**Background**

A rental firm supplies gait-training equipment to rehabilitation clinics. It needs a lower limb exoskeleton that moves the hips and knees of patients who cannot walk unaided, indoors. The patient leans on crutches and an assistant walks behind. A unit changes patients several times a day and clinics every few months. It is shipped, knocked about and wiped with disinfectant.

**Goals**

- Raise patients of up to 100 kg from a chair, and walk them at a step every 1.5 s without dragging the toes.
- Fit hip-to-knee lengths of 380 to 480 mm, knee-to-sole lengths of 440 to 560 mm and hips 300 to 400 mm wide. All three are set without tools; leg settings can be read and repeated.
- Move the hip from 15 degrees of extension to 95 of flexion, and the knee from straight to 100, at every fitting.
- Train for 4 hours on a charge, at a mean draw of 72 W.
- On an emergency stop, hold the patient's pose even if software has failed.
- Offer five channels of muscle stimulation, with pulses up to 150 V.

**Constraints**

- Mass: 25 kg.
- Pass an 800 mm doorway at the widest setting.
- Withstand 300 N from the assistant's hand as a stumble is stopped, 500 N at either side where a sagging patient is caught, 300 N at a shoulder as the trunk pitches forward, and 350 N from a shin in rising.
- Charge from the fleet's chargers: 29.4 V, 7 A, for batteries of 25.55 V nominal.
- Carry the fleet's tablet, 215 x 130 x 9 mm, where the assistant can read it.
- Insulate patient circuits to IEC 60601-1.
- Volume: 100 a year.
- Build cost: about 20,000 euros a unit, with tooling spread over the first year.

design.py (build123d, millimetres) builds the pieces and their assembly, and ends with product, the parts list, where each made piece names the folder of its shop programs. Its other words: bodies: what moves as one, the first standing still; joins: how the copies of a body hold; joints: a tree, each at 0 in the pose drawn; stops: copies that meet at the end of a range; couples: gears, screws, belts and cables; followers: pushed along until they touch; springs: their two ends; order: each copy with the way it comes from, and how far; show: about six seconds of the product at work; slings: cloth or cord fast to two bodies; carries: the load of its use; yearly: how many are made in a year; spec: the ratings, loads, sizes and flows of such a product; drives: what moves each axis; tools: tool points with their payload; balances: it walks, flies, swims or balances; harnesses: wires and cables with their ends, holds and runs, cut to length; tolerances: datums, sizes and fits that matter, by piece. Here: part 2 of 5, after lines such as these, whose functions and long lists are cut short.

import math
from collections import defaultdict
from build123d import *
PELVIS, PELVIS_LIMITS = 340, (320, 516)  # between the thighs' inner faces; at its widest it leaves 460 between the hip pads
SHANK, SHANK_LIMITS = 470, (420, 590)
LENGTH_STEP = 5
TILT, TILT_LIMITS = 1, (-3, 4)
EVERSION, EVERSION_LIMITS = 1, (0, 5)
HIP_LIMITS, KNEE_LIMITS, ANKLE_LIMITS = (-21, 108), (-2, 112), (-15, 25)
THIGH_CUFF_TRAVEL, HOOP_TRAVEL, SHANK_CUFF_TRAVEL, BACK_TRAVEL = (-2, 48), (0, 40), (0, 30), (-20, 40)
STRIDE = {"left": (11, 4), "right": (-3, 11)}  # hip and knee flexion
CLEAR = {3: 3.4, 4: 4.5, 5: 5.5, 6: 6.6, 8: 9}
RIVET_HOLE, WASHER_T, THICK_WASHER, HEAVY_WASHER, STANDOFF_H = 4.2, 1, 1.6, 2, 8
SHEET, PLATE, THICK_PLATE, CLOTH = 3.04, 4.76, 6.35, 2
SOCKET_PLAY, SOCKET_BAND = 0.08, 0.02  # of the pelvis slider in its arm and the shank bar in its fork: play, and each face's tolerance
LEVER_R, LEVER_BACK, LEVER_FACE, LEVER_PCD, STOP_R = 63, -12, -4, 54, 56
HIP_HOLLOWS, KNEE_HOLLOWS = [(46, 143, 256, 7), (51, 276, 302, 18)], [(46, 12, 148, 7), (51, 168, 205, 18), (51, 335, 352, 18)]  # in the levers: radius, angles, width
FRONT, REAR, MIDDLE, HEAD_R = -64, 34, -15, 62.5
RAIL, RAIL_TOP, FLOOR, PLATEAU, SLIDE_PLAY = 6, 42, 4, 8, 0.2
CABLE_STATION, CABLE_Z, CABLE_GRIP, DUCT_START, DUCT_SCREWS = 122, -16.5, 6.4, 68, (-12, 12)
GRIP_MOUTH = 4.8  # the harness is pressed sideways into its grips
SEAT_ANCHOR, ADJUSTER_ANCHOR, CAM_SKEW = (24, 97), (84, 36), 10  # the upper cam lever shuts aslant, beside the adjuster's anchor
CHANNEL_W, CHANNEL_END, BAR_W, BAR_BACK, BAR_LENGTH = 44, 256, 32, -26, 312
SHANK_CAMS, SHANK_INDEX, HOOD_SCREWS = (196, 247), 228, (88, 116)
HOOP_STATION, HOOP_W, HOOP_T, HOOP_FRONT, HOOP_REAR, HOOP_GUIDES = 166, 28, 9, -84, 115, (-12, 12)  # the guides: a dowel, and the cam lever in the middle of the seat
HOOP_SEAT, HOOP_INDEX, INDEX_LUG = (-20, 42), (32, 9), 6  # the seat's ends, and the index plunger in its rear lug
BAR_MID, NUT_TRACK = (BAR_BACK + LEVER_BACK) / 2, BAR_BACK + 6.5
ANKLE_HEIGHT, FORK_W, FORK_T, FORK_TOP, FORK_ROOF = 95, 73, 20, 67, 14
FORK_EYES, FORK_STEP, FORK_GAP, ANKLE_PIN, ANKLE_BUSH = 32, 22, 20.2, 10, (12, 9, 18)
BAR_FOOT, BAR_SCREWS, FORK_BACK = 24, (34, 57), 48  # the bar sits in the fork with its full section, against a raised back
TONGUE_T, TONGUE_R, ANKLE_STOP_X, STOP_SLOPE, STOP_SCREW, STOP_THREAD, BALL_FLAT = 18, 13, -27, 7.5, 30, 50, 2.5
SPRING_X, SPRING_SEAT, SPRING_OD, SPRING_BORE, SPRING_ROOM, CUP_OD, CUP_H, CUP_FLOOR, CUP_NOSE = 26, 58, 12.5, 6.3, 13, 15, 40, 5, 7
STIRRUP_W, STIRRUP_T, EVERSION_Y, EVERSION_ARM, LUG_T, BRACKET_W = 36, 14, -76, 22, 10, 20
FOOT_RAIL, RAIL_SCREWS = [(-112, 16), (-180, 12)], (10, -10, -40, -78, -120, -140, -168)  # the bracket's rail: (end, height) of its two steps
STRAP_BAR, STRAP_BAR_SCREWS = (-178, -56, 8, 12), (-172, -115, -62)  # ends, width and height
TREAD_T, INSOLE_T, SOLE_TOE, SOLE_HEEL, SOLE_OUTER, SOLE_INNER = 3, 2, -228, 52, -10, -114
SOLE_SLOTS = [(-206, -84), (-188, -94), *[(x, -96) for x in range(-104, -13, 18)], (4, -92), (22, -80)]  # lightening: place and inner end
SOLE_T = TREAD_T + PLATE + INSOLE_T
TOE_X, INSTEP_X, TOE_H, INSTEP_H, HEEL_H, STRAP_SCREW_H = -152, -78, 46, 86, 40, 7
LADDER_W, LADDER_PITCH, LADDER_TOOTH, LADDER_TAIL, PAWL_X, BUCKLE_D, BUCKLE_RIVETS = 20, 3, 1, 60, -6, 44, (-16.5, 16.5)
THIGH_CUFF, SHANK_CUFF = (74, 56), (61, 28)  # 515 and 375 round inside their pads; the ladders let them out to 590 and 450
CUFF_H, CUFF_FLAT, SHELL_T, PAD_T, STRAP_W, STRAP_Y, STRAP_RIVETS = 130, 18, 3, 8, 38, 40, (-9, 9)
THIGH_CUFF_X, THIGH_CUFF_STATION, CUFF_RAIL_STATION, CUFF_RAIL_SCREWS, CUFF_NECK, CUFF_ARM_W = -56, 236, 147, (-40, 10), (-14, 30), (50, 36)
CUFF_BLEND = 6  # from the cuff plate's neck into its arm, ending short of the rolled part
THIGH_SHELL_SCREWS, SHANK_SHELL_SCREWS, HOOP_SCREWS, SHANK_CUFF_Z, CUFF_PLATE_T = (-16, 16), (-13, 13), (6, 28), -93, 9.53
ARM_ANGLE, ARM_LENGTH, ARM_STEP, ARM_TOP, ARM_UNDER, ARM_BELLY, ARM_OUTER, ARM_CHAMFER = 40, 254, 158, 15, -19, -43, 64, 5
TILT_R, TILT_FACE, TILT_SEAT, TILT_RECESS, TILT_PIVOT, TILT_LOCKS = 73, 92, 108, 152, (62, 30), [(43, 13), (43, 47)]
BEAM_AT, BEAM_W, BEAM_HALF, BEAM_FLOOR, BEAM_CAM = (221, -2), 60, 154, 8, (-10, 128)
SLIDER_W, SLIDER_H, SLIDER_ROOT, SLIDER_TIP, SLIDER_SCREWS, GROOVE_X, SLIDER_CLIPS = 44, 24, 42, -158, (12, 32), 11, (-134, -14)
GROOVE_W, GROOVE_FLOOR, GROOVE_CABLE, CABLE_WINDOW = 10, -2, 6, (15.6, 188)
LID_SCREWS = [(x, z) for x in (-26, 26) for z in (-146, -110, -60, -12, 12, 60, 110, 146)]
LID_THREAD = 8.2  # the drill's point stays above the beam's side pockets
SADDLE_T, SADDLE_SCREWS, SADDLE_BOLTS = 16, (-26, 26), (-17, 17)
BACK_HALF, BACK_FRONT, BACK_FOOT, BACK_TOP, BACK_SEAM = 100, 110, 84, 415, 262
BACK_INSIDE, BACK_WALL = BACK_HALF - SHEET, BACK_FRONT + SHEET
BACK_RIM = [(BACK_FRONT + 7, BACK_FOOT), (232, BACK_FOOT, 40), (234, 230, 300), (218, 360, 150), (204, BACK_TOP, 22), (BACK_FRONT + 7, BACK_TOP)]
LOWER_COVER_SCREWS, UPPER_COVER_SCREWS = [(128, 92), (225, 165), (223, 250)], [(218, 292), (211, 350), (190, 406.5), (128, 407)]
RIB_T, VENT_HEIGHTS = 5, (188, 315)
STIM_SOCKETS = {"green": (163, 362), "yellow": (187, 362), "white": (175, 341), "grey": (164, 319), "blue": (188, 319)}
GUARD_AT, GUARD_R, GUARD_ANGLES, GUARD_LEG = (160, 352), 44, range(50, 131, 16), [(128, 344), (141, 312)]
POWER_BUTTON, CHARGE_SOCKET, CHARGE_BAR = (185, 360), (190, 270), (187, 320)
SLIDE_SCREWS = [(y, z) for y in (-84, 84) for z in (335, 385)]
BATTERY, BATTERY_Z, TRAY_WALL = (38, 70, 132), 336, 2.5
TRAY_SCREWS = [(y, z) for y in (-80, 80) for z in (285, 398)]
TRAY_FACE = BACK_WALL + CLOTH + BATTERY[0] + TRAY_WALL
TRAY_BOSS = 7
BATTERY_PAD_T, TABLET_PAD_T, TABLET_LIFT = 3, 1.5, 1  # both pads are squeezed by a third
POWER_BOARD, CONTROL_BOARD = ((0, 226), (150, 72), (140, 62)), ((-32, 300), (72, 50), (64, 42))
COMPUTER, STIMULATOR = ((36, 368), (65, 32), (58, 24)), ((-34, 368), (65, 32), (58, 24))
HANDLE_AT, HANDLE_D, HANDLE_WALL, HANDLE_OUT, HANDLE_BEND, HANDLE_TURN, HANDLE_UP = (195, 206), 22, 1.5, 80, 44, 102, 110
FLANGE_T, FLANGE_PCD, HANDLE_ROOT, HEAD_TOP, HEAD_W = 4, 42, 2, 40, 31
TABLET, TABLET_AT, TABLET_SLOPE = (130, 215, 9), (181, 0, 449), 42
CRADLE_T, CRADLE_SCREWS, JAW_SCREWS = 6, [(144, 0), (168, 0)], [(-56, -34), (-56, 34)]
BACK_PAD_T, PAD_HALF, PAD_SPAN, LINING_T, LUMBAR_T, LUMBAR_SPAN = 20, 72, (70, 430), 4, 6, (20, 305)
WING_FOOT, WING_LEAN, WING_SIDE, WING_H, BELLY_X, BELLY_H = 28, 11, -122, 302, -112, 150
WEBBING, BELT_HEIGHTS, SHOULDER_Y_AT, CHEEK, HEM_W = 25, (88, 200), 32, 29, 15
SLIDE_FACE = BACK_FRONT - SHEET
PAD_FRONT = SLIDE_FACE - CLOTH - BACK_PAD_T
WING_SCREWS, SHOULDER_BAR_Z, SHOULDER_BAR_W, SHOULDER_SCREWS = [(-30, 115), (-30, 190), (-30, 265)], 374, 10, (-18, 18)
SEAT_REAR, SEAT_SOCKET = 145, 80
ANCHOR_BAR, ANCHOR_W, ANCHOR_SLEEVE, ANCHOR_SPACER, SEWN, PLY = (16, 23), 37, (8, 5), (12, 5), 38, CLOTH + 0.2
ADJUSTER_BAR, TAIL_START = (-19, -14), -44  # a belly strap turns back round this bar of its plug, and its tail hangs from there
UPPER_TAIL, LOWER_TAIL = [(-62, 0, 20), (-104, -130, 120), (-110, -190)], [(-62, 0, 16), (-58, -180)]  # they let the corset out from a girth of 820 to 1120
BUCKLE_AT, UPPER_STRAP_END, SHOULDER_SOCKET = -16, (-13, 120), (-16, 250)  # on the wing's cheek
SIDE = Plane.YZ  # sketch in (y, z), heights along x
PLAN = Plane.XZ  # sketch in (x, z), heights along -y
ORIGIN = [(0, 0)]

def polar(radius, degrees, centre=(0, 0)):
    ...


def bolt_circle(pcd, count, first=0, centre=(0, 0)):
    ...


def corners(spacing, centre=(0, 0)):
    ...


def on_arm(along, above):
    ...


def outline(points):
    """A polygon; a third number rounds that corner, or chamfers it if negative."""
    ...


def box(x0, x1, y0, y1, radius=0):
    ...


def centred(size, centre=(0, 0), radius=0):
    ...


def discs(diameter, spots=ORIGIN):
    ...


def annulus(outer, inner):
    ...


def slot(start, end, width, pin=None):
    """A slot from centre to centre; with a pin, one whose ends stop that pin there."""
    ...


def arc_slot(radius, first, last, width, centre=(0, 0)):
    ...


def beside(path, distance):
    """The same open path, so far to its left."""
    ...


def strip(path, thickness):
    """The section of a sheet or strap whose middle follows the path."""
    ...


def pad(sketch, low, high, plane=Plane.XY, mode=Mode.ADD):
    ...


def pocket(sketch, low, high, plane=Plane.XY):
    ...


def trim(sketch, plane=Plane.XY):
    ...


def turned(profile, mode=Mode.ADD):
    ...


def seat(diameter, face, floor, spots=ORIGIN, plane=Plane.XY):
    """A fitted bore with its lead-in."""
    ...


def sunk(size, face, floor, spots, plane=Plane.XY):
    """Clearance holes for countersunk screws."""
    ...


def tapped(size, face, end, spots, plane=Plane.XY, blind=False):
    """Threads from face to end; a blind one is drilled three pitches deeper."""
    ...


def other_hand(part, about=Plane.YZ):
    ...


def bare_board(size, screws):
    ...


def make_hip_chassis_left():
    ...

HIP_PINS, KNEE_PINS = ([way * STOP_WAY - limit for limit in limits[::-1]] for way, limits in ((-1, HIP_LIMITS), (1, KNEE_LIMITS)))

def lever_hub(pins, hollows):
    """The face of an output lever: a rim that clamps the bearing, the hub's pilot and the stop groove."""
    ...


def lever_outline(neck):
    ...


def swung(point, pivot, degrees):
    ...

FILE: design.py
def make_pelvis_slider_left():
    top = SLIDER_H / 2
    with BuildPart() as slider:
        pad(centred((SLIDER_W, SLIDER_H)), SLIDER_TIP, SLIDER_ROOT)
        pocket(box(GROOVE_X - GROOVE_W / 2, GROOVE_X + GROOVE_W / 2, GROOVE_FLOOR, top), SLIDER_TIP, SLIDER_ROOT)  # cable groove
        pocket(slot(*[(BEAM_CAM[0], BEAM_CAM[1] - width / 2) for width in PELVIS_LIMITS], 7.5, 6), -top, top, PLAN)
        tapped(6, top, -top, [(BEAM_CAM[0], z) for z in SLIDER_SCREWS], PLAN)
    return slider.part


def make_cable_clip():
    with BuildPart() as clip:
        pad(box(0.05 - GROOVE_W / 2, GROOVE_W / 2 - 0.05, GROOVE_FLOOR - GROOVE_CABLE, 5, -0.6), -6, 6)
        pocket(discs(CABLE_GRIP) + box(-GRIP_MOUTH / 2, GRIP_MOUTH / 2, 0, 5), -6, 6)
    return clip.part


BEAM_TOP, BEAM_UNDER = SLIDER_H / 2 + SLIDE_PLAY / 2, SLIDER_H / 2 + BEAM_FLOOR
SADDLE_Z = BACK_INSIDE - SADDLE_T / 2


def make_pelvis_beam():
    with BuildPart() as beam:
        pad(box(-BEAM_W / 2, BEAM_W / 2, -BEAM_UNDER, BEAM_TOP), -BEAM_HALF, BEAM_HALF)
        pocket(box(-(SLIDER_W + SLIDE_PLAY) / 2, (SLIDER_W + SLIDE_PLAY) / 2, -SLIDER_H / 2, BEAM_TOP), -BEAM_HALF, BEAM_HALF)
        pocket(centred((38, 168), radius=8), 0, BEAM_UNDER, PLAN)  # lightening
        for way in (-1, 1):
            pocket(centred((15, 160), (-7.5, 0), 7), way * (BEAM_W / 2 - 4.5), way * BEAM_W / 2, SIDE)
        tapped(4, -BEAM_TOP, LID_THREAD - BEAM_TOP, LID_SCREWS, PLAN, blind=True)
        tapped(6, SLIDER_H / 2, BEAM_UNDER, [(BEAM_CAM[0], way * BEAM_CAM[1]) for way in (-1, 1)], PLAN)
        tapped(5, BEAM_UNDER, BEAM_UNDER - 13, [(x, way * SADDLE_Z) for x in SADDLE_SCREWS for way in (-1, 1)], PLAN, blind=True)
    return beam.part


def make_beam_lid():
    top = -BEAM_TOP - SHEET
    with BuildPart() as lid:
        pad(centred((BEAM_W, 2 * BEAM_HALF), radius=2), top, -BEAM_TOP, PLAN)
        pocket(centred(CABLE_WINDOW, (GROOVE_X, 0), 5), top, -BEAM_TOP, PLAN)  # cable window
        pocket(discs(17, [(BEAM_CAM[0], way * BEAM_CAM[1]) for way in (-1, 1)]), top, -BEAM_TOP, PLAN)
        pocket(discs(CLEAR[4], LID_SCREWS), top, -BEAM_TOP, PLAN)
    return lid.part


def make_beam_saddle():
    with BuildPart() as saddle:
        pad(centred((BEAM_W + 2, SADDLE_T)), -SADDLE_T / 2, SADDLE_T / 2)
        tapped(8, SADDLE_T / 2, -SADDLE_T / 2, [(x, 0) for x in SADDLE_BOLTS])
        pocket(discs(CLEAR[5], [(x, 0) for x in SADDLE_SCREWS]), -SADDLE_T / 2, SADDLE_T / 2, PLAN)
    return saddle.part


# ---------------------------------------------------------------- shank, ankle and foot

def make_shank_channel_left():
    half, gap, lug = CHANNEL_W / 2, (BAR_W + SLIDE_PLAY) / 2, HOOP_SEAT[1]
    low, high = -HOOP_STATION - HOOP_INDEX[1] - 9, HOOP_W / 2 - HOOP_STATION
    with BuildPart() as channel:
        pad(lever_outline([(-34, 0), (-half, high, 200), (-half, -CHANNEL_END), (half, -CHANNEL_END), (half, low, 7), (lug, low, 4), (lug, high, 4), (half, high, 7), (34, 0)]), LEVER_BACK, LEVER_FACE)
        pocket(outline([(half, low - 10), (lug, low - 10), (lug, high / 2), ((half + 34) / 2, high / 2), (half, high)]), LEVER_BACK, -INDEX_LUG)
        pad(outline([(0, low), (half, low), (half, high, 200), (34, 0), (0, 0)]), LEVER_BACK, -INDEX_LUG)
        lever_hub(KNEE_PINS, KNEE_HOLLOWS)
        for way in (-1, 1):
            pad(box(way * gap, way * half, -CHANNEL_END, -45), BAR_BACK, LEVER_BACK)
        pad(box(*HOOP_SEAT, low, high, 4), LEVER_FACE, 0)  # seat of the cuff hoop
        tapped(8, -INDEX_LUG, 0, [(HOOP_INDEX[0], -HOOP_STATION - HOOP_INDEX[1])])
        tapped(6, 0, LEVER_BACK, [(HOOP_GUIDES[1], -HOOP_STATION)])
        pocket(discs(5.98, [(HOOP_GUIDES[0], -HOOP_STATION)]), LEVER_BACK, 0)
        pocket(discs(CLEAR[6], [(0, -s) for s in SHANK_CAMS]), LEVER_BACK, LEVER_FACE)
        sunk(4, LEVER_BACK, LEVER_FACE, [(0, -s) for s in HOOD_SCREWS])
        tapped(8, half, gap, [(-SHANK_INDEX, BAR_MID)], SIDE)
    return channel.part


HOOD = [(72, 56, 52), (94, 55, 49), (116, 50, 35), (138, 45, 14)]  # station, width, height
HOOD_HOLLOW = [(75, 50, 49), (94, 49, 45), (116, 44, 31), (134, 40, 14)]


def hood_loft(sections):
    loft([PLAN.offset(s) * outline([(-w / 2, LEVER_FACE), (w / 2, LEVER_FACE), (w / 2 - 3, h, 8), (3 - w / 2, h, 8)]) for s, w, h in sections])


def make_shank_hood():
    with BuildPart() as hollow:
        hood_loft(HOOD_HOLLOW)
        pocket(discs(11, [(0, -s) for s in HOOD_SCREWS]), LEVER_FACE, HOOD[0][2])
    with BuildPart() as hood:
        hood_loft(HOOD)
        add(hollow.part, mode=Mode.SUBTRACT)
        pocket(discs(5, [(0, -s) for s in HOOD_SCREWS]), LEVER_FACE, LEVER_FACE + 10)
    return hood.part


# The length scale on both margins of the bar, read at the channel's end: the two ends of each tick's floor
SHANK_TICKS = [[(way * x, length - ANKLE_HEIGHT - CHANNEL_END, LEVER_BACK - 0.3) for x in (6, 10 if length % 50 else 13)]
               for way in (-1, 1) for length in range(SHANK_LIMITS[0], SHANK_LIMITS[1] + 1, 2 * LENGTH_STEP)]


def make_shank_bar_left():
    half = BAR_W / 2
    shortest, longest = (length - ANKLE_HEIGHT for length in SHANK_LIMITS)
    low, high = shortest - SHANK_CAMS[1], longest - SHANK_CAMS[0]
    with BuildPart() as bar:
        pad(outline([(-half, BAR_FOOT, 5.5), (half, BAR_FOOT, 5.5), (half, BAR_LENGTH, 3), (-half, BAR_LENGTH, 3)]), BAR_BACK, LEVER_BACK)
        tapped(6, LEVER_BACK, BAR_BACK, [(0, y) for y in BAR_SCREWS])
        pocket(slot((0, low), (0, high), 7.5, 6), BAR_BACK, LEVER_BACK)
        pocket(slot((0, low - 1), (0, high + 1), 14.5), BAR_BACK, NUT_TRACK)  # track of the clamp nut
        pocket(discs(3.1, [(length - SHANK_INDEX, BAR_MID) for length in range(shortest, longest + 1, LENGTH_STEP)]), half - 4.5, half, SIDE)
        for start, end in SHANK_TICKS:
            pocket(slot(start[:2], end[:2], 1.2), start[2], LEVER_BACK)
    return bar.part


def make_clamp_nut():
    studs = [(0, -s) for s in SHANK_CAMS]
    with BuildPart() as nut:
        pad(slot(*studs, 14), 0, THICK_PLATE)
        tapped(6, THICK_PLATE, 0, studs)
    return nut.part


def make_ankle_fork_left():
    half, thick, eyes, back, bed = FORK_W / 2, FORK_T / 2, FORK_EYES / 2, FORK_BACK / 2, LEVER_BACK - BAR_MID
    spring, stop = [(SPRING_X, 0)], [(ANKLE_STOP_X, 0)]
    with BuildPart() as fork:
        pad(outline([(0, -24, 15), (half, 10, 8), (half, FORK_TOP, 1), (-half, FORK_TOP, 1), (-half, 10, 8)]), -eyes, eyes)
        for way in (-1, 1):
            pocket(box(-half, half, FORK_STEP, FORK_TOP), way * thick, way * eyes)
        pad(outline([(-half, FORK_ROOF), (half, FORK_ROOF), (half, FORK_STEP), (back, FORK_STEP, 9), (back, FORK_TOP), (-back, FORK_TOP), (-back, FORK_STEP, 9), (-half, FORK_STEP)]), thick, eyes)
        pocket(box(-half, half, -30, FORK_ROOF), -FORK_GAP / 2, FORK_GAP / 2)
        pocket(box(-(BAR_W + SOCKET_PLAY) / 2, (BAR_W + SOCKET_PLAY) / 2, BAR_FOOT, FORK_TOP + 10, 5), -thick, bed)
        sunk(6, eyes, bed, [(0, y) for y in BAR_SCREWS])
        seat(ANKLE_PIN - 0.02, eyes, -eyes)
        pocket(discs(CUP_OD + 0.02, spring), 4 - SPRING_SEAT, -FORK_ROOF, PLAN)
        pocket(discs(SPRING_ROOM, spring), -SPRING_SEAT, -FORK_ROOF, PLAN)
        tapped(12, -FORK_TOP, -SPRING_SEAT, spring, PLAN)
        pocket(discs(12.5, stop), -FORK_TOP, -STOP_THREAD, PLAN)
        tapped(12, -STOP_THREAD, -FORK_ROOF, stop, PLAN)
    return fork.part


SPRING_CUP = [(0, 0), (CUP_OD / 2 - 0.02, 0, CUP_NOSE), (CUP_OD / 2 - 0.02, CUP_H, -0.3), (SPRING_ROOM / 2, CUP_H), (SPRING_ROOM / 2, CUP_FLOOR), (0, CUP_FLOOR)]
STOP_TILT = -ANKLE_LIMITS[0] - STOP_SLOPE  # of the stop's ball, with the toes right up
STOP_Y = BALL_FLAT / math.cos(math.radians(STOP_TILT)) - ANKLE_STOP_X * math.tan(math.radians(STOP_TILT))


def cup_lift(angle):
    """How far the stirrup's rear shoulder raises the spring cup with the toes so far down."""
    slope = math.radians(angle)
    return (SPRING_X + math.copysign(CUP_OD / 2 - CUP_NOSE, slope)) * math.tan(slope) + CUP_NOSE / math.cos(slope) - CUP_NOSE


def spring_length(side):
    hip, knee = STRIDE[side]
    return SPRING_SEAT - CUP_FLOOR - cup_lift(hip - knee)


def make_spring_cup():
    return round_part(SPRING_CUP)


def make_stirrup_left():
    """Its front shoulder slopes to meet the stop's ball squarely; the land at the end of the rear one lies flat on the fork's roof with the toes right down."""
    half, foot = STIRRUP_W / 2, EVERSION_Y - 9
    land = [swung((FORK_W / 2, FORK_ROOF), (0, 0), -ANKLE_LIMITS[1]), (FORK_ROOF / math.sin(math.radians(ANKLE_LIMITS[1])), 0)]
    with BuildPart() as stirrup:
        with BuildSketch():
            add(outline([(-half, foot), (half, foot), (half, -26, 12), (*land[0], 0.5), land[1], (0, 0), (*polar(36, 180 + STOP_SLOPE), 2), (-34, -13, 4), (-half, -26, 12)]))
            Circle(TONGUE_R)
        extrude(amount=TONGUE_T / 2, both=True)
        fillet([edge for edge in stirrup.edges().filter_by(Axis.Z) if abs(edge.center().length - TONGUE_R) < 0.01], 7)
        for way in (-1, 1):
            pocket(box(-40, 40, foot, -32), way * STIRRUP_T / 2, way * TONGUE_T / 2)
        seat(ANKLE_BUSH[0] - 0.01, TONGUE_T / 2, -TONGUE_T / 2)
        pocket(slot((0, -27), (0, -37), 16), -TONGUE_T / 2, TONGUE_T / 2 - 4)  # lightening
        seat(8.02, half, -half, [(EVERSION_Y, 0)], SIDE)
        for way in (-1, 1):
            tapped(6, way * half, way * (half - 12), [(EVERSION_Y + EVERSION_ARM, 0)], SIDE, blind=True)
    return stirrup.part


LUG_OUT = STIRRUP_W / 2 + LUG_T
INSTEP_SCREWS, TOE_SCREWS = (-24, -8, 8, 24), (-10, 10)  # across each strap; a ladder has one in its eye
OUTER_STRAP_SCREWS, INNER_STRAP_SCREWS = [TOE_X, *[INSTEP_X + x for x in INSTEP_SCREWS]], [INSTEP_X, *[TOE_X + x for x in TOE_SCREWS]]


def make_foot_bracket_left():
    """Its rail runs along the sole's outer edge to the ball of the foot, and carries the roll over the toes."""
    base, gap, half = -ANKLE_HEIGHT - INSOLE_T, STIRRUP_W / 2 + 0.02, BRACKET_W / 2
    pivot, lock = (EVERSION_Y, 0), (EVERSION_Y + EVERSION_ARM, 0)
    with BuildPart() as bracket:
        for end, height in [*FOOT_RAIL, (-LUG_OUT, lock[0] + 9 - base)]:
            pad(box(end, LUG_OUT, -half, half, 2), -base - height, -base, PLAN)
        pocket(box(-gap, gap, -half, half), -base - 10, 0, PLAN)
        seat(7.98, LUG_OUT, -LUG_OUT, [pivot], SIDE)
        pocket(discs(7.9, [swung(lock, pivot, sum(EVERSION_LIMITS) / 2)]), -LUG_OUT, LUG_OUT, SIDE)  # its sides stop the lock screws at both limits
        tapped(5, -base, -base - FOOT_RAIL[0][1], [(x, 0) for x in RAIL_SCREWS], PLAN)
        tapped(4, half, half - 8, [(x, base + STRAP_SCREW_H) for x in OUTER_STRAP_SCREWS], blind=True)
    return bracket.part


def make_strap_bar():
    front, rear, width, height = STRAP_BAR
    with BuildPart() as bar:
        pad(box(front, rear, -width / 2, width / 2, 2), 0, height)
        tapped(3, 0, height, [(x, 0) for x in STRAP_BAR_SCREWS])
        tapped(4, -width / 2, width / 2, [(x, STRAP_SCREW_H) for x in INNER_STRAP_SCREWS], PLAN)
    return bar.part


# Soles and their straps are drawn from the floor under the ankle.
PLATE_TOP, STRAP_SCREW_Y = TREAD_T + PLATE, TREAD_T + PLATE + STRAP_SCREW_H
SOLE_EDGE, STRAP_BAR_Z = SOLE_INNER - STRAP_BAR[2], SOLE_INNER - STRAP_BAR[2] / 2
STRAP_OUTER, STRAP_INNER = (BRACKET_W + CLOTH) / 2, SOLE_EDGE - CLOTH / 2
FOOT_MIDDLE = (SOLE_OUTER + SOLE_INNER) / 2
# Each strap carries a buckle, into which the toothed ladder from the other side ratchets.
TOE_PATH = [(TREAD_T, STRAP_INNER), (TOE_H, STRAP_INNER, 20), (TOE_H, STRAP_OUTER - CLOTH, 20), (24, STRAP_OUTER - CLOTH)]
INSTEP_PATH = [(TREAD_T, STRAP_OUTER), (INSTEP_H, STRAP_OUTER, 42), (INSTEP_H, FOOT_MIDDLE - 24)]
TOE_LADDER = [(PLATE_TOP, STRAP_OUTER), (TOE_H + 2 * CLOTH, STRAP_OUTER, 22), (TOE_H + 2 * CLOTH, FOOT_MIDDLE - LADDER_TAIL)]
INSTEP_LADDER = [(PLATE_TOP, STRAP_INNER), (INSTEP_H + 2 * CLOTH, STRAP_INNER, 34), (INSTEP_H + 2 * CLOTH, FOOT_MIDDLE + LADDER_TAIL)]
HEEL_PATH = [(-86, STRAP_OUTER - CLOTH), (-56, STRAP_OUTER - CLOTH, 12), (-36, -14, 12), (SOLE_HEEL - 4, -14, 48), (SOLE_HEEL - 4, STRAP_INNER + CLOTH, 48), (-86, STRAP_INNER + CLOTH)]
SOLE = [(SOLE_TOE, SOLE_EDGE, 50), (-50, SOLE_EDGE, 100), (SOLE_HEEL, -106, 46), (SOLE_HEEL, -22, 40), (33, BRACKET_W / 2, 6), (-186, BRACKET_W / 2, 14), (SOLE_TOE, -32, 56)]


def make_sole_plate_left():
    with BuildPart() as plate:
        pad(outline(SOLE), -PLATE_TOP, -TREAD_T, PLAN)
        sunk(5, -TREAD_T, -PLATE_TOP, [(x, 0) for x in RAIL_SCREWS], PLAN)
        sunk(3, -TREAD_T, -PLATE_TOP, [(x, STRAP_BAR_Z) for x in STRAP_BAR_SCREWS], PLAN)
        for x, inner in SOLE_SLOTS:
            pocket(slot((x, inner), (x, -36), 12), -PLATE_TOP, -TREAD_T, PLAN)
    return plate.part


def make_tread_left():
    with BuildPart() as tread:
        pad(outline(SOLE), -TREAD_T, 0, PLAN)
    return tread.part


def make_insole_left():
    with BuildPart() as insole:
        pad(outline(SOLE) & box(SOLE_TOE, SOLE_HEEL, SOLE_INNER + 0.5, SOLE_OUTER - 0.5), -SOLE_T, -PLATE_TOP, PLAN)
    return insole.part


def foot_strap(path, root, tip, screws):
    top = path[1][0] + CLOTH
    with BuildPart() as strap:
        pad(strip(path, CLOTH), -root / 2, root / 2, SIDE)
        trim(outline([(-root / 2, 0), (root / 2, 0), (tip / 2, top), (-tip / 2, top)]))
        pocket(discs(RIVET_HOLE, [(x, STRAP_SCREW_Y) for x in screws]), STRAP_INNER - CLOTH, STRAP_OUTER + CLOTH)
    return strap.part


def make_toe_strap():
    return foot_strap(TOE_PATH, BUCKLE_D, BUCKLE_D, TOE_SCREWS)


def make_instep_strap():
    return foot_strap(INSTEP_PATH, 70, 52, INSTEP_SCREWS)


def ladder(path, plane, pawl, plain):
    """A bought ladder strap, bent along the path. Its teeth begin after the plain root; the steep face of one bears on the pawl."""
    with BuildLine() as middle:
        FilletPolyline(*[point[:2] for point in path], radius=path[1][2])
    line = middle.wire()
    a, b, c = (Vector(point[:2]) for point in path[:3])
    out, way = math.copysign(1, (c - b).cross(b - a).Z), 1 if (line @ 0 - a).length < 0.01 else -1
    catch = line.length * (way * line.param_at_point((*pawl, 0)) % 1)
    teeth = []
    for k in range(math.ceil((plain - catch) / LADDER_PITCH), math.floor((line.length - catch) / LADDER_PITCH)):
        share = way * (catch + k * LADDER_PITCH) / line.length % 1
        root, on = line @ share, (line % share) * way
        rise = Vector(-on.Y, on.X) * out
        teeth.append(outline([tuple(root + on * along + rise * (CLOTH / 2 + height))[:2] for along, height in ((0, -0.2), (LADDER_PITCH - 0.3, -0.2), (0, LADDER_TOOTH))]))
    with BuildPart() as strap:
        with BuildSketch(plane):
            add([strip(path, CLOTH), *teeth])
        extrude(amount=LADDER_W / 2, both=True)
    return strap.part


def make_foot_ladder(path):
    (_, root), (height, _, _), (_, tip) = path
    with BuildPart() as strap:
        add(ladder(path, SIDE, (height, FOOT_MIDDLE + math.copysign(PAWL_X, root - tip)), 30))
        pocket(discs(RIVET_HOLE, [(0, STRAP_SCREW_Y)]), root - CLOTH, root + CLOTH)
    return strap.part


def make_heel_strap():
    with BuildPart() as strap:
        pad(strip(HEEL_PATH, CLOTH), -WEBBING / 2, WEBBING / 2, PLAN)
    return strap.part


# ---------------------------------------------------------------- cuffs
# A cuff has eight short flats between its bends: 0 outward, 2 behind, 4 inward, 6 in front.

def cuff_point(cuff, side, out=0, along=0):
    """A place on one of a cuff's flats, as (x, z)."""
    sine, cosine = math.sin(math.radians(45 * side)), math.cos(math.radians(45 * side))
    stretch = math.copysign(cuff[1] / 2, sine) if abs(sine) > 0.01 else 0
    return stretch + (cuff[0] + out) * sine + along * cosine, (cuff[0] + out) * cosine - along * sine


def cuff_flat(cuff, side, y=0):
    """The plane of a flat on the shell's outside."""
    x, z = cuff_point(cuff, side)
    return Plane(Location((x, y, z), (0, 45 * side, 0)))


def cuff_path(cuff, out, first, last):
    """The middle of a layer, from (side, along) to (side, along)."""
    corner = (cuff[0] + out) / math.cos(math.radians(22.5)) - cuff[0]
    radius = cuff[0] + out - CUFF_FLAT / 2 / math.tan(math.radians(22.5))
    return [cuff_point(cuff, first[0], out, first[1]), *[(*cuff_point(cuff, side + 0.5, corner), radius) for side in range(first[0], last[0])], cuff_point(cuff, last[0], out, last[1])]


BUCKLE_SIDE, THIGH_RIVET_SIDE, SHANK_RIVET_SIDE = 7, 2, 1
# The shells are open: the thigh's covers its outer side and back, the shank's the shin. Soft flaps close them and take the limb's shape.
THIGH_SHELL, THIGH_FLAP = cuff_path(THIGH_CUFF, -SHELL_T / 2, (-1, -8), (2, 8)), cuff_path(THIGH_CUFF, -CLOTH / 2, (2, 8.5), (7, -8.5))
SHANK_SHELL, SHANK_FLAP = cuff_path(SHANK_CUFF, -SHELL_T / 2, (5, -8), (9, 8)), cuff_path(SHANK_CUFF, -CLOTH / 2, (1, 8.5), (5, -8.5))
THIGH_PAD, SHANK_PAD = cuff_path(THIGH_CUFF, -SHELL_T - PAD_T / 2, (-1, -8), (7, -8.5)), cuff_path(SHANK_CUFF, -SHELL_T - PAD_T / 2, (5, -8), (13, -8.5))
THIGH_STRAP, SHANK_STRAP = (cuff_path(cuff, CLOTH / 2, (side - 1, 5), (6, 8)) for cuff, side in ((THIGH_CUFF, THIGH_RIVET_SIDE), (SHANK_CUFF, SHANK_RIVET_SIDE)))
THIGH_LADDER, SHANK_LADDER = (cuff_path(cuff, 1.5 * CLOTH, (5, -8), (8, tip)) for cuff, tip in ((THIGH_CUFF, CUFF_NECK[0] - 2), (SHANK_CUFF, 4)))
THIGH_CUFF_Z = -THICK_PLATE - THIGH_CUFF[0]
CUFF_ARM_PATH, CUFF_ARM_ROOT = ([(x, z + THIGH_CUFF_Z, *radius) for x, z, *radius in cuff_path(THIGH_CUFF, THICK_PLATE / 2, (0, CUFF_NECK[0]), end)] for end in ((2, 8), (1, -8)))
THIGH_FIXINGS, SHANK_FIXINGS = [(0, y) for y in THIGH_SHELL_SCREWS] + [(2, 0)], [(6, y) for y in SHANK_SHELL_SCREWS]  # flat and height of each screw
SHANK_CUFF_X = HOOP_FRONT + CUFF_PLATE_T - cuff_point(SHANK_CUFF, 6)[0]


def layer(path, thickness, height):
    with BuildPart() as band:
        pad(strip(path, thickness), -height / 2, height / 2, PLAN)
    return band.part


def cuff_shell(cuff, path, rivet_side, fixings):
    with BuildPart() as shell:
        add(layer(path, SHELL_T, CUFF_H))
        for side, rivets in ((rivet_side, STRAP_RIVETS), (BUCKLE_SIDE, BUCKLE_RIVETS)):
            pocket(discs(RIVET_HOLE, [(0, way * STRAP_Y + y) for way in (-1, 1) for y in rivets]), -SHELL_T, 0, cuff_flat(cuff, side))
        for fixing in fixings:
            pocket(discs(CLEAR[4]), -SHELL_T, 0, cuff_flat(cuff, *fixing))
    return shell.part


def cuff_strap(cuff, path, rivet_side):
    with BuildPart() as strap:
        add(layer(path, CLOTH, STRAP_W))
        pocket(discs(RIVET_HOLE, [(0, y) for y in STRAP_RIVETS]), 0, CLOTH, cuff_flat(cuff, rivet_side))
    return strap.part


def make_thigh_shell():
    return cuff_shell(THIGH_CUFF, THIGH_SHELL, THIGH_RIVET_SIDE, THIGH_FIXINGS)


def make_shank_shell():
    return cuff_shell(SHANK_CUFF, SHANK_SHELL, SHANK_RIVET_SIDE, SHANK_FIXINGS)


def make_thigh_flap():
    return layer(THIGH_FLAP, CLOTH, CUFF_H)


def make_shank_flap():
    return layer(SHANK_FLAP, CLOTH, CUFF_H)


def make_thigh_pad():
    return layer(THIGH_PAD, PAD_T, CUFF_H - 6)


def make_shank_pad():
    return layer(SHANK_PAD, PAD_T, CUFF_H - 6)

def make_thigh_strap():
    return cuff_strap(THIGH_CUFF, THIGH_STRAP, THIGH_RIVET_SIDE)


def make_shank_strap():
    return cuff_strap(SHANK_CUFF, SHANK_STRAP, SHANK_RIVET_SIDE)


def make_cuff_ladder(cuff, path):
    return ladder(path, PLAN, cuff_point(cuff, BUCKLE_SIDE, 1.5 * CLOTH, PAWL_X), 45)


def make_thigh_cuff_plate_left():
    rail, (front, rear), (root, tip) = THIGH_CUFF_STATION - CUFF_RAIL_STATION, CUFF_NECK, CUFF_ARM_W
    first, last = (x - THIGH_CUFF_X - travel for x, travel in zip(CUFF_RAIL_SCREWS, THIGH_CUFF_TRAVEL[::-1]))

    def flat(*place):
        return Plane(Pos(0, 0, THIGH_CUFF_Z) * cuff_flat(THIGH_CUFF, *place).location)

    with BuildPart() as plate:
        pad(outline([(front, -root / 2), (rear + CUFF_BLEND, -root / 2), (rear + CUFF_BLEND, root / 2), (rear, root / 2, CUFF_BLEND), (rear, rail - 28, 16),
                     (last + 11, rail - 12, 6), (last + 11, rail + 11, 6), (first - 11, rail + 11, 6), (first - 11, rail - 11, 6), (front, rail - 24, 16)]), -THICK_PLATE, 0)
        add(layer(CUFF_ARM_PATH, THICK_PLATE, tip))  # backs the shell behind the thigh
        add(layer(CUFF_ARM_ROOT, THICK_PLATE, root))
        pad(outline([(-8, -root / 2), (8, -tip / 2), (8, tip / 2), (-8, root / 2)]), 0, THICK_PLATE, flat(1))
        pocket(slot((first, rail), (last, rail), CLEAR[6], 6), -THICK_PLATE, 0)
        for fixing in THIGH_FIXINGS:
            tapped(4, THICK_PLATE, 0, ORIGIN, flat(*fixing))
    return plate.part


def make_shank_cuff_plate():
    end = HOOP_SCREWS[1] + 8
    with BuildPart() as plate:
        pad(outline([(-9, -20, 5), (9, -20, 5), (9, -8, 5), (end, -8, 5), (end, 8, 5), (9, 8, 5), (9, 20, 5), (-9, 20, 5)]), 0, CUFF_PLATE_T)
        tapped(4, CUFF_PLATE_T, 0, [(0, y) for y in SHANK_SHELL_SCREWS])
        tapped(5, CUFF_PLATE_T, 0, [(x, 0) for x in HOOP_SCREWS])
    return plate.part


def make_cuff_hoop():
    """Its front arm holds the shin back with 350 N as the patient rises."""
    front, rear, bow, inmost = HOOP_FRONT - HOOP_T, HOOP_REAR + 2, 4, SHANK_CUFF_Z + HOOP_SCREWS[0] - SHANK_CUFF_TRAVEL[1]
    with BuildPart() as hoop:
        pad(outline([(HOOP_FRONT, inmost - 9, 1), (HOOP_FRONT, 0, 16), (rear - bow, 0, 48), (rear - bow, -80, 1.5), (rear, -80, 1.5), (rear, bow, 48 + bow),
                     (58, bow, 30), (38, HOOP_T, 30), (front, HOOP_T, 16 + HOOP_T), (front, inmost - 9, 3)]), -HOOP_W / 2, HOOP_W / 2, PLAN)
        pocket(slot((HOOP_GUIDES[0] - HOOP_TRAVEL[1], 0), (HOOP_GUIDES[1], 0), 6.3, 6), 0, HOOP_T)
        pocket(slot((0, inmost), (0, SHANK_CUFF_Z + HOOP_SCREWS[1]), CLEAR[5], 5), front, HOOP_FRONT, SIDE)
        steps = range(HOOP_TRAVEL[0], HOOP_TRAVEL[1] + 1, LENGTH_STEP)
        pocket(discs(3.1, [(HOOP_INDEX[0] - step, way * HOOP_INDEX[1]) for step in steps for way in (-1, 1)]), 0, 4.5)  # a row for each leg's index pin
    return hoop.part


def sewn_loop(near, far):
    """A strap's end round a bar that lies from near to far: (along the strap, out from it), from the cut end to the fold."""
    fold = PLATE + CLOTH
    return [(far + 10 + SEWN, PLY), (far + 10, PLY, 3), (far + 2, fold, 3), (near - fold / 2, fold, fold / 2), (near - fold / 2, 0, fold / 2)]


def make_strap_anchor():
    (near, far), half = ANCHOR_BAR, ANCHOR_W / 2
    with BuildPart() as anchor:
        pad(outline([(-10, -6, 8), (6, -half, 8), (far, -half, 4), (far, half, 4), (6, half, 8), (-10, 6, 8)]), 0, PLATE)
        pocket(centred((6, WEBBING + 2), (near - 3, 0), 1), 0, PLATE)
        pocket(discs(ANCHOR_SLEEVE[0] + 0.3), 0, PLATE)
    return anchor.part


ADJUSTER_X = REAR + ANCHOR_SPACER[1] - CLOTH / 2
ADJUSTER_HANG = [(ADJUSTER_X, -138, 8), (158, -66, 20), (188, -66, 16), (234, -300, 40), (172, -392)]
ADJUSTER_LOOP = [(ADJUSTER_X + out, -ADJUSTER_ANCHOR[0] - along, *radius) for along, out, *radius in sewn_loop(*ANCHOR_BAR)[1:]]
ADJUSTER_RISE = math.degrees(math.atan2(ADJUSTER_HANG[1][1] - ADJUSTER_HANG[0][1], ADJUSTER_HANG[1][0] - ADJUSTER_X))
ADJUSTER_PATH = beside([polar(SEWN, ADJUSTER_RISE, ADJUSTER_HANG[0]), ADJUSTER_HANG[0], (ADJUSTER_X, 0)], -PLY)[:2] + ADJUSTER_LOOP + ADJUSTER_HANG


def make_seat_adjuster_left():
    with BuildPart() as strap:
        pad(strip(ADJUSTER_PATH, CLOTH), ADJUSTER_ANCHOR[1] - WEBBING / 2, ADJUSTER_ANCHOR[1] + WEBBING / 2)
    return strap.part


# ---------------------------------------------------------------- back unit

FRAME_PATH = beside([(240, -BACK_HALF), (BACK_FRONT, -BACK_HALF, 2.25 * SHEET), (BACK_FRONT, BACK_HALF, 2.25 * SHEET), (240, BACK_HALF)], -SHEET / 2)
BEAM_PLANE = Plane(PLAN.location * Pos(*on_arm(*BEAM_AT)) * Rot(0, 0, ARM_ANGLE))
TABLET_PLANE = Plane(Location(TABLET_AT, (0, TABLET_SLOPE, 0)))
SADDLE_Y = -BEAM_UNDER - SADDLE_T / 2
FLANGE_SCREWS = bolt_circle(FLANGE_PCD, 3, 270)
CORSET_SCREWS = [(way * y, z) for y, z in WING_SCREWS for way in (1, -1)]
SHOULDER_BAR_SCREWS = [(way * SHOULDER_Y_AT + y, SHOULDER_BAR_Z) for way in (-1, 1) for y in SHOULDER_SCREWS]
GUIDE_SCREWS, CORSET_STUDS, GUIDE_SLEEVE = CORSET_SCREWS[:2], CORSET_SCREWS[2:], 3.5  # the lowest pair also ties the slide to the frame


def make_back_frame():
    left, right, both = (BACK_INSIDE, BACK_HALF), (-BACK_HALF, -BACK_INSIDE), (-BACK_HALF, BACK_HALF)
    with BuildPart() as frame:
        pad(strip(FRAME_PATH, SHEET), BACK_FOOT, BACK_TOP)
        trim(outline([(0, BACK_FOOT), *BACK_RIM[1:-1], (0, BACK_TOP)]), PLAN)
        pocket(box(-BEAM_W / 2 - 0.5, BEAM_W / 2 + 0.5, -BEAM_UNDER - 0.5, BEAM_TOP + SHEET + 2.8, 1), *both, BEAM_PLANE)
        pocket(discs(8.4, [(x, SADDLE_Y) for x in SADDLE_BOLTS]), *both, BEAM_PLANE)
        pocket(discs(CLEAR[3], LOWER_COVER_SCREWS + UPPER_COVER_SCREWS), *both, PLAN)
        pocket(discs(HANDLE_D - 2 * HANDLE_WALL, [HANDLE_AT]), *both, PLAN)
        pocket(discs(6.4, bolt_circle(FLANGE_PCD, 3, 270, HANDLE_AT)), *both, PLAN)  # clinch nuts M5
        pocket(discs(14.2, STIM_SOCKETS.values()), *left, PLAN)
        pocket(discs(3.2, GUARD_SCREWS), *left, PLAN)
        pocket(discs(16.2, [POWER_BUTTON, CHARGE_SOCKET, CHARGE_BAR]), *right, PLAN)
        pocket(discs(6.4, SLIDE_SCREWS), BACK_FRONT, BACK_WALL, SIDE)  # clinch nuts M5
        pocket(discs(4.2, corners(POWER_BOARD[2], POWER_BOARD[0]) + TRAY_SCREWS), BACK_FRONT, BACK_WALL, SIDE)  # clinch standoffs M3
        for y, z in GUIDE_SCREWS:
            pocket(slot(*[(y, z + travel) for travel in BACK_TRAVEL], 7), BACK_FRONT, BACK_WALL, SIDE)
    return frame.part


def rim_point(side, z):
    """The point at this height on one straight of the back's rim."""
    (x0, z0, _), (x1, z1, _) = BACK_RIM[side:side + 2]
    return x0 + (x1 - x0) * (z - z0) / (z1 - z0), z


LOWER_RIM, UPPER_RIM = [*BACK_RIM[:3], rim_point(2, BACK_SEAM - 0.2)], [rim_point(2, BACK_SEAM + 0.2), *BACK_RIM[3:]]
LOWER_COVER_PATH, UPPER_COVER_PATH = (beside(rim, SHELL_T / 2) for rim in (LOWER_RIM, UPPER_RIM))
COVER_HALF = BACK_INSIDE - 0.02


def back_cover(path, side, vent_z):
    (x, z), (higher_x, higher_z) = rim_point(side, vent_z), rim_point(side, vent_z + 1)
    with BuildPart() as cover:
        add(layer(path, SHELL_T, 2 * COVER_HALF))
        with BuildSketch(Plane((x, 0, z), (0, 1, 0), (higher_z - z, 0, x - higher_x))):  # vents, also for the sounder
            with GridLocations(9, 1, 11, 1):
                SlotOverall(36, 3, rotation=90)
        extrude(amount=-SHELL_T, mode=Mode.SUBTRACT)
    return cover.part


def cover_rib(rim, screws):
    with BuildPart() as rib:
        pad(strip(beside(rim, 4.5), 6) + discs(11, screws), -RIB_T / 2, RIB_T / 2, PLAN)
        add(layer(beside(rim, SHELL_T / 2), SHELL_T, RIB_T), mode=Mode.SUBTRACT)
        pocket(discs(4, screws), -RIB_T / 2, RIB_T / 2, PLAN)  # heat-set inserts M3
    return rib.part


def make_lower_back_cover():
    return back_cover(LOWER_COVER_PATH, 1, VENT_HEIGHTS[0])


def make_upper_back_cover():
    with BuildPart() as cover:
        add(back_cover(UPPER_COVER_PATH, 2, VENT_HEIGHTS[1]))
        pocket(discs(CLEAR[4], CRADLE_SCREWS), BACK_TOP - SHELL_T, BACK_TOP)
    return cover.part


def make_lower_cover_rib():
    return cover_rib(LOWER_RIM, LOWER_COVER_SCREWS)


def make_upper_cover_rib():
    return cover_rib(UPPER_RIM, UPPER_COVER_SCREWS)


def make_cradle_doubler():
    top = BACK_TOP - SHELL_T
    with BuildPart() as doubler:
        pad(box(134, 178, RIB_T + 0.5 - COVER_HALF, COVER_HALF - RIB_T - 0.5, 3), top - SHELL_T, top)
        pocket(discs(CLEAR[4], CRADLE_SCREWS), top - SHELL_T, top)
    return doubler.part


TRAY_BOARDS = [spot for middle, _, screws in (CONTROL_BOARD, COMPUTER, STIMULATOR) for spot in corners(screws, middle)]
STANDOFF_TOP = BACK_FRONT + STANDOFF_H


def make_battery_tray():
    room = (2 * BATTERY[1] + 0.6, BATTERY[2] + 0.6)
    with BuildPart() as tray:
        pad(centred([size + 2 * TRAY_WALL for size in room], (0, BATTERY_Z), 4), BACK_WALL + 0.2, TRAY_FACE, SIDE)
        for y, z in TRAY_SCREWS:
            pad(slot((y, z), (0.8 * y, z), 12), STANDOFF_TOP, STANDOFF_TOP + 4, SIDE)
        pocket(centred(room, (0, BATTERY_Z), 1.5), BACK_WALL, TRAY_FACE - TRAY_WALL, SIDE)
        for way in (-1, 1):
            pocket(centred((24, 20), (way * BATTERY[1] / 2, BATTERY_Z - BATTERY[2] / 2)), BACK_WALL, TRAY_FACE - TRAY_WALL, SIDE)  # battery leads
        pocket(box(BACK_WALL + 10, TRAY_FACE - 8, BATTERY_Z - 38, BATTERY_Z + 48, 6), -BACK_HALF, BACK_HALF, PLAN)  # air for the packs
        pocket(discs(CLEAR[3], TRAY_SCREWS), BACK_WALL, TRAY_FACE, SIDE)
        pad(discs(7, TRAY_BOARDS), TRAY_FACE, TRAY_FACE + TRAY_BOSS, SIDE)
        pocket(discs(2.3, TRAY_BOARDS), TRAY_FACE - TRAY_WALL, TRAY_FACE + TRAY_BOSS, SIDE)
    return tray.part


GUARD_SCREWS = [polar(GUARD_R, angle, GUARD_AT) for angle in GUARD_ANGLES] + GUARD_LEG


def make_socket_guard():
    """An insulating arch over the terminals of the patient sockets."""
    with BuildPart() as guard:
        pad(arc_slot(GUARD_R, GUARD_ANGLES[0], GUARD_ANGLES[-1], 7, GUARD_AT), BACK_INSIDE - 20, BACK_INSIDE, PLAN)
        for start, end in zip(GUARD_SCREWS[-3:], GUARD_LEG):
            pad(slot(start, end, 2.5), BACK_INSIDE - 20, BACK_INSIDE, PLAN)
        pad(discs(7, GUARD_LEG), BACK_INSIDE - 20, BACK_INSIDE, PLAN)
        pocket(discs(2.3, GUARD_SCREWS), BACK_INSIDE - 8, BACK_INSIDE, PLAN)
    return guard.part


def make_battery_pad():
    with BuildPart() as foam:
        pad(centred((2 * BATTERY[1] - 4, BATTERY[2] - 4), (0, BATTERY_Z), 5), BACK_WALL, BACK_WALL + BATTERY_PAD_T, SIDE)
    return foam.part


def make_power_board():
    return bare_board(*POWER_BOARD[1:])


def make_control_board():
    return bare_board(*CONTROL_BOARD[1:])


def make_back_slide():
    (_, low), (y, high) = SLIDE_SCREWS[0], SLIDE_SCREWS[-1]
    low, high = low - BACK_TRAVEL[1], high - BACK_TRAVEL[0]
    with BuildPart() as slide:
        pad(outline([(-50, PAD_SPAN[0] + 20, 15), (50, PAD_SPAN[0] + 20, 15), (50, low - 50, 20), (y + 10, low - 14, 10), (y + 10, high + 14, 10),
                     (-y - 10, high + 14, 10), (-y - 10, low - 14, 10), (-50, low - 50, 20)]), BACK_FRONT - SHEET, BACK_FRONT, SIDE)
        for way in (-1, 1):
            pocket(slot((way * y, low), (way * y, high), CLEAR[5], 5), BACK_FRONT - SHEET, BACK_FRONT, SIDE)
        for z in range(high - 60, high + 1, 10):  # scale for statures of 160 to 190 cm, read at the upper screw
            pocket(outline([(y + 8, z), (y + 11, z - 3), (y + 11, z + 3)]), BACK_FRONT - SHEET, BACK_FRONT, SIDE)
        pocket(box(-50, 50, low - 5, SHOULDER_BAR_Z - 16, 15), BACK_FRONT - SHEET, BACK_FRONT, SIDE)  # lightening
        pocket(box(-16, 16, 130, low - 28, 15), SLIDE_FACE, BACK_FRONT, SIDE)
        pocket(discs(CLEAR[4], GUIDE_SCREWS), SLIDE_FACE, BACK_FRONT, SIDE)
        sunk(4, BACK_FRONT, SLIDE_FACE, CORSET_STUDS + SHOULDER_BAR_SCREWS, SIDE)
    return slide.part


HANDLE_FLANGE = [(HANDLE_D / 2 - HANDLE_WALL, 0), (27, 0), (27, FLANGE_T, -0.8), (14, FLANGE_T), (14, 14, -0.5), (HANDLE_D / 2 + 0.1, 14, -0.5), (HANDLE_D / 2 + 0.1, HANDLE_ROOT), (HANDLE_D / 2 - HANDLE_WALL, HANDLE_ROOT)]


def handle_spot(turn, beyond=0):
    """A section of the handle, so many degrees round its bend and so far along the straight after it."""
    return Pos(0, HANDLE_BEND, HANDLE_OUT) * Rot(-turn, 0, 0) * Pos(0, -HANDLE_BEND, beyond)


HANDLE_AXIS = Axis((0, HANDLE_BEND, HANDLE_OUT), (-1, 0, 0))
HANDLE_END = handle_spot(HANDLE_TURN, HANDLE_UP)
HEAD_SCREW = Plane((0, 0, -7), (0, 1, 0), (1, 0, 0))


def make_handle_flange():
    with BuildPart() as flange:
        turned(HANDLE_FLANGE)
        pocket(discs(CLEAR[5], FLANGE_SCREWS), 0, FLANGE_T)
    return flange.part


def make_handle_tube():
    section = annulus(HANDLE_D, HANDLE_D - 2 * HANDLE_WALL)
    with BuildPart() as tube:
        pad(section, HANDLE_ROOT, HANDLE_OUT)
        revolve(handle_spot(0) * section, HANDLE_AXIS, HANDLE_TURN)
        pad(section, -HANDLE_UP, 0, Plane(HANDLE_END))
        pocket(discs(3.2), HANDLE_D / 2, 0, Plane(HANDLE_END * HEAD_SCREW.location))
    return tube.part


def make_handle_head():
    with BuildPart() as head:
        pad(centred((HEAD_W, HEAD_W), radius=10), -14, HEAD_TOP)
        fillet(head.edges().group_by(Axis.Z)[-1], 2)
        seat(HANDLE_D + 0.3, -14, 0)
        pocket(discs(HANDLE_D - 1.4), 0, HEAD_TOP - SHEET)
        pocket(discs(16.2), 0, HEAD_TOP)
        pocket(discs(4), HEAD_W / 2, 0, HEAD_SCREW)  # heat-set insert M3
    return head.part


def make_tablet_cradle():
    long, wide, thick = TABLET[0] / 2, TABLET[1] / 2, TABLET[2] + TABLET_LIFT
    neck = [TABLET_PLANE.from_local_coords((x, 0, 1 - CRADLE_T)) for x in (8, -36)]
    with BuildPart() as cradle:
        pad(box(-long, long + 3, -45, 45, 2), -CRADLE_T, 0, TABLET_PLANE)
        pad(box(-14, 14, -wide - 3, wide + 3, 2), -4, thick - 2, TABLET_PLANE)
        pad(box(long - 4, long + 3, -45, 45, 2), 0, thick + 2, TABLET_PLANE)
        pocket(box(-long, long + 0.5, -wide - 0.4, wide + 0.4), 0, thick, TABLET_PLANE)
        for way in (-1, 1):
            pocket(box(-48, long - 6, way * 20, way * 41, 4), 2 - CRADLE_T, 0, TABLET_PLANE)  # lightening
        pad(centred((28, 90)), -CRADLE_T, 0, TABLET_PLANE)
        pad(outline([(136, BACK_TOP), (176, BACK_TOP), *[(p.X, p.Z) for p in neck]]), -18, 18, PLAN)
        pocket(box(151, 161, -14, 14, 3), BACK_TOP, BACK_TOP + 12)  # the neck is hollow, and open below for the powder
        pocket(outline([(142, BACK_TOP + 12), (174, BACK_TOP + 12), *[(p.X + shift, p.Z - 5) for p, shift in zip(neck, (-5, 2))]]), -14, 14, PLAN)
        pocket(discs(5, CRADLE_SCREWS), BACK_TOP, BACK_TOP + 8)
        pocket(discs(2.3, JAW_SCREWS), -CRADLE_T, 0, TABLET_PLANE)
    return cradle.part


def make_tablet_pad():
    with BuildPart() as foam:
        pad(centred((110, 38), radius=5), 0, TABLET_PAD_T)
    return foam.part


def make_tablet_jaw():
    long, thick = TABLET[0] / 2, TABLET[2] + TABLET_LIFT
    with BuildPart() as jaw:
        pad(outline([(-long - 3, -CRADLE_T - 4, 2), (16 - long, -CRADLE_T - 4), (16 - long, -CRADLE_T), (-long, -CRADLE_T), (-long, thick), (4 - long, thick),
                     (4 - long, thick + 2), (-long - 3, thick + 2, 2)]), -45, 45, PLAN)
        pocket(discs(CLEAR[3], JAW_SCREWS), -CRADLE_T - 4, -CRADLE_T)
    return jaw.part


# ---------------------------------------------------------------- corset and straps

WING_PLANE, RIGHT_WING_PLANE = (Plane(Location((0, 0, WING_FOOT), (way * WING_LEAN, 0, 0))) for way in (1, -1))
WING_PATH = [(SLIDE_FACE - CLOTH / 2, 60), (SLIDE_FACE - CLOTH / 2, WING_SIDE, 55), (-50, WING_SIDE, 70), (BELLY_X, WING_SIDE - 50 - BELLY_X, 30), (BELLY_X, 35)]
WING_FLANK = Plane(WING_PLANE.location * PLAN.location)  # sketch in (x, height)
WING_CHEEK = Plane(WING_PLANE.location * Pos(*polar(CHEEK, 135, WING_PATH[2])) * Rot(0, 0, -45) * PLAN.location)  # the flat before the flank; forward is -x
LINING_PATH = beside(WING_PATH[:3] + [polar(60, 135, WING_PATH[2])], -(CLOTH + LINING_T) / 2)
BELT_PATH = beside([(20, WING_SIDE), WING_PATH[2], polar(32, 135, WING_PATH[2])], CLOTH)
BELLY_FOLD = [(TAIL_START, 3 * CLOTH), *[(BUCKLE_AT + ADJUSTER_BAR[1] + CLOTH, out, CLOTH) for out in (3 * CLOTH, CLOTH)]]  # along the cheek, and out from it
BELLY_PATH = [(*polar(out, 225, polar(CHEEK - x, 135, WING_PATH[2])), *radius) for x, out, *radius in BELLY_FOLD] + beside([WING_PATH[2], WING_PATH[3], (BELLY_X, 0)], CLOTH)[1:]
HEM_PATH = beside([(SLIDE_FACE - CLOTH / 2, -45), *WING_PATH[1:3], polar(CHEEK, 135, WING_PATH[2])], CLOTH)
WING_TOP = [(120, WING_H), (0, WING_H, 200), (-130, WING_H - 28)]
LUMBAR_FRONT = PAD_FRONT - LUMBAR_T
SHOULDER_LOOP = [(SLIDE_FACE - CLOTH / 2 - out, SHOULDER_BAR_Z + along, *radius) for along, out, *radius in sewn_loop(-SHOULDER_BAR_W / 2, SHOULDER_BAR_W / 2)]
SHOULDER_PATH = [*SHOULDER_LOOP, (SLIDE_FACE - CLOTH / 2, PAD_SPAN[1] + 5, 7), (PAD_FRONT - CLOTH / 2, PAD_SPAN[1] + 5, 7),
                 (PAD_FRONT - CLOTH / 2, 345, 20), (LUMBAR_FRONT - CLOTH / 2, 312, 20), (LUMBAR_FRONT - CLOTH / 2, 8, 30), (30, -85)]


def make_corset_wing_left():
    with BuildPart() as wing:
        pad(strip(WING_PATH, CLOTH), 0, WING_H, WING_PLANE)
        trim(outline([(120, 0), *WING_TOP, (-130, 0)]), WING_FLANK)
        pocket(outline([(0, WING_H - 15), (-40, WING_H - 20, 26), (-40, BELLY_H, 4), (-160, BELLY_H), (-160, WING_H), (0, WING_H)]), -100, 20, WING_CHEEK)
        trim(box(-200, 200, -220, -1))
        pocket(discs(CLEAR[4], WING_SCREWS), SLIDE_FACE - CLOTH, SLIDE_FACE, SIDE)
    return wing.part


def make_corset_hem_left():
    with BuildPart() as hem:
        pad(strip(HEM_PATH, CLOTH), 0, WING_H, WING_PLANE)
        trim(strip(beside(WING_TOP, HEM_W / 2), HEM_W), WING_FLANK)
    return hem.part


def make_corset_lining_left():
    top = WING_H - 22
    with BuildPart() as lining:
        pad(strip(LINING_PATH, LINING_T), 6, top, WING_PLANE)
        pocket(outline([(0, top), (-30, top, 22), (-30, BELLY_H), (-160, BELLY_H), (-160, WING_H), (0, WING_H)]), -100, 20, WING_CHEEK)
        pocket(box(0, 200, -PAD_HALF - 1, 200), PAD_SPAN[0] - 10, 400)
        pocket(box(0, 200, WING_SIDE + WING_PATH[1][2] + 1, 200), 0, PAD_SPAN[0], WING_PLANE)
    return lining.part


def make_corset_belt():
    """It holds the socket of a buckle; the plug is on a strap of the belly panel."""
    with BuildPart() as belt:
        pad(strip(BELT_PATH, CLOTH), -WEBBING / 2, WEBBING / 2)
    return belt.part


def belt_tail(height, path):
    """The spare length of a belly strap."""
    pad(strip([(TAIL_START, height), *[(x, height + drop, *radius) for x, drop, *radius in path]], WEBBING), 2.5 * CLOTH, 3.5 * CLOTH, WING_CHEEK)


def make_lower_belly_strap_left():
    height = BELT_HEIGHTS[0]
    with BuildPart() as strap:
        pad(strip(BELLY_PATH, CLOTH), height - WEBBING / 2, height + WEBBING / 2, WING_PLANE)
        belt_tail(height, LOWER_TAIL)
    return strap.part


def make_upper_belly_strap_left():
    height = BELT_HEIGHTS[1]
    with BuildPart() as strap:
        pad(strip(BELLY_PATH, CLOTH), 0, WING_H, WING_PLANE)
        trim(strip([(WING_SIDE, height), (-30, height, 22), UPPER_STRAP_END], WEBBING), Plane(WING_PLANE.location * SIDE.location))
        belt_tail(height, UPPER_TAIL)
    return strap.part


def make_belly_panel():
    with BuildPart() as panel:
        pad(outline([(-42, 24, 15), (42, 24, 15), (60, 166, 15), (-60, 166, 15)]), BELLY_X - 1.5 * CLOTH - 4, BELLY_X - 1.5 * CLOTH, SIDE)
    return panel.part


def make_lumbar_panel():
    low, high = LUMBAR_SPAN
    with BuildPart() as panel:
        pad(outline([(-60, low, 20), (60, low, 20), (92, high, 50), (-92, high, 50)]), LUMBAR_FRONT, LUMBAR_FRONT + LUMBAR_T, SIDE)
    return panel.part


def make_back_pad():
    with BuildPart() as foam:
        pad(box(-PAD_HALF, PAD_HALF, *PAD_SPAN, 22), PAD_FRONT, SLIDE_FACE - CLOTH, SIDE)
        pocket(discs(16, CORSET_SCREWS), PAD_FRONT, SLIDE_FACE, SIDE)  # room for screw heads
    return foam.part


def make_shoulder_strap():
    return layer(SHOULDER_PATH, CLOTH, WEBBING)


def make_shoulder_bar():
    screws = [(x, 0) for x in SHOULDER_SCREWS]
    with BuildPart() as bar:
        pad(slot(*screws, SHOULDER_BAR_W, 12), 0, PLATE)
        tapped(4, PLATE, 0, screws)
    return bar.part


SEAT_SCREWS = {side: swung((SEAT_ANCHOR[0], -SEAT_ANCHOR[1]), (0, 0), -hip) for side, (hip, _) in STRIDE.items()}
SEAT_Z = sum(z for _, z in SEAT_SCREWS.values()) / 2
SEAT_HALF = PELVIS / 2 - (TILT_PIVOT[0] - SEAT_Z) * math.sin(math.radians(TILT)) - CLOTH / 2
SEAT_ROLL = math.degrees(math.atan2(SEAT_SCREWS["right"][1] - SEAT_Z, SEAT_HALF))
SEAT_ENDS = [[(x + along, way * (SEAT_HALF - out), *radius) for along, out, *radius in sewn_loop(*ANCHOR_BAR)] + [(SEAT_REAR, way * SEAT_HALF, 44)]
             for way, (x, _) in zip((-1, 1), SEAT_SCREWS.values())]
SEAT_PATH = SEAT_ENDS[0] + SEAT_ENDS[1][::-1]


def make_seat_strap():
    low, high = SEAT_Z - WEBBING / 2, SEAT_Z + WEBBING / 2
    with BuildPart() as strap:
        pad(strip([(0, -SEAT_HALF), SEAT_ENDS[0][-1], SEAT_ENDS[1][-1], (0, SEAT_HALF)], CLOTH), SEAT_Z - 40, SEAT_Z + 50)
        trim(outline([(58, low), (95, SEAT_Z - 30), (200, SEAT_Z - 30), (200, SEAT_Z + 45), (95, SEAT_Z + 45), (58, high)]), PLAN)
        pad(strip(SEAT_PATH, CLOTH), low, high)
    return strap.part


# ---------------------------------------------------------------- right-hand pieces

def make_hip_chassis_right():
    return other_hand(make_hip_chassis_left())
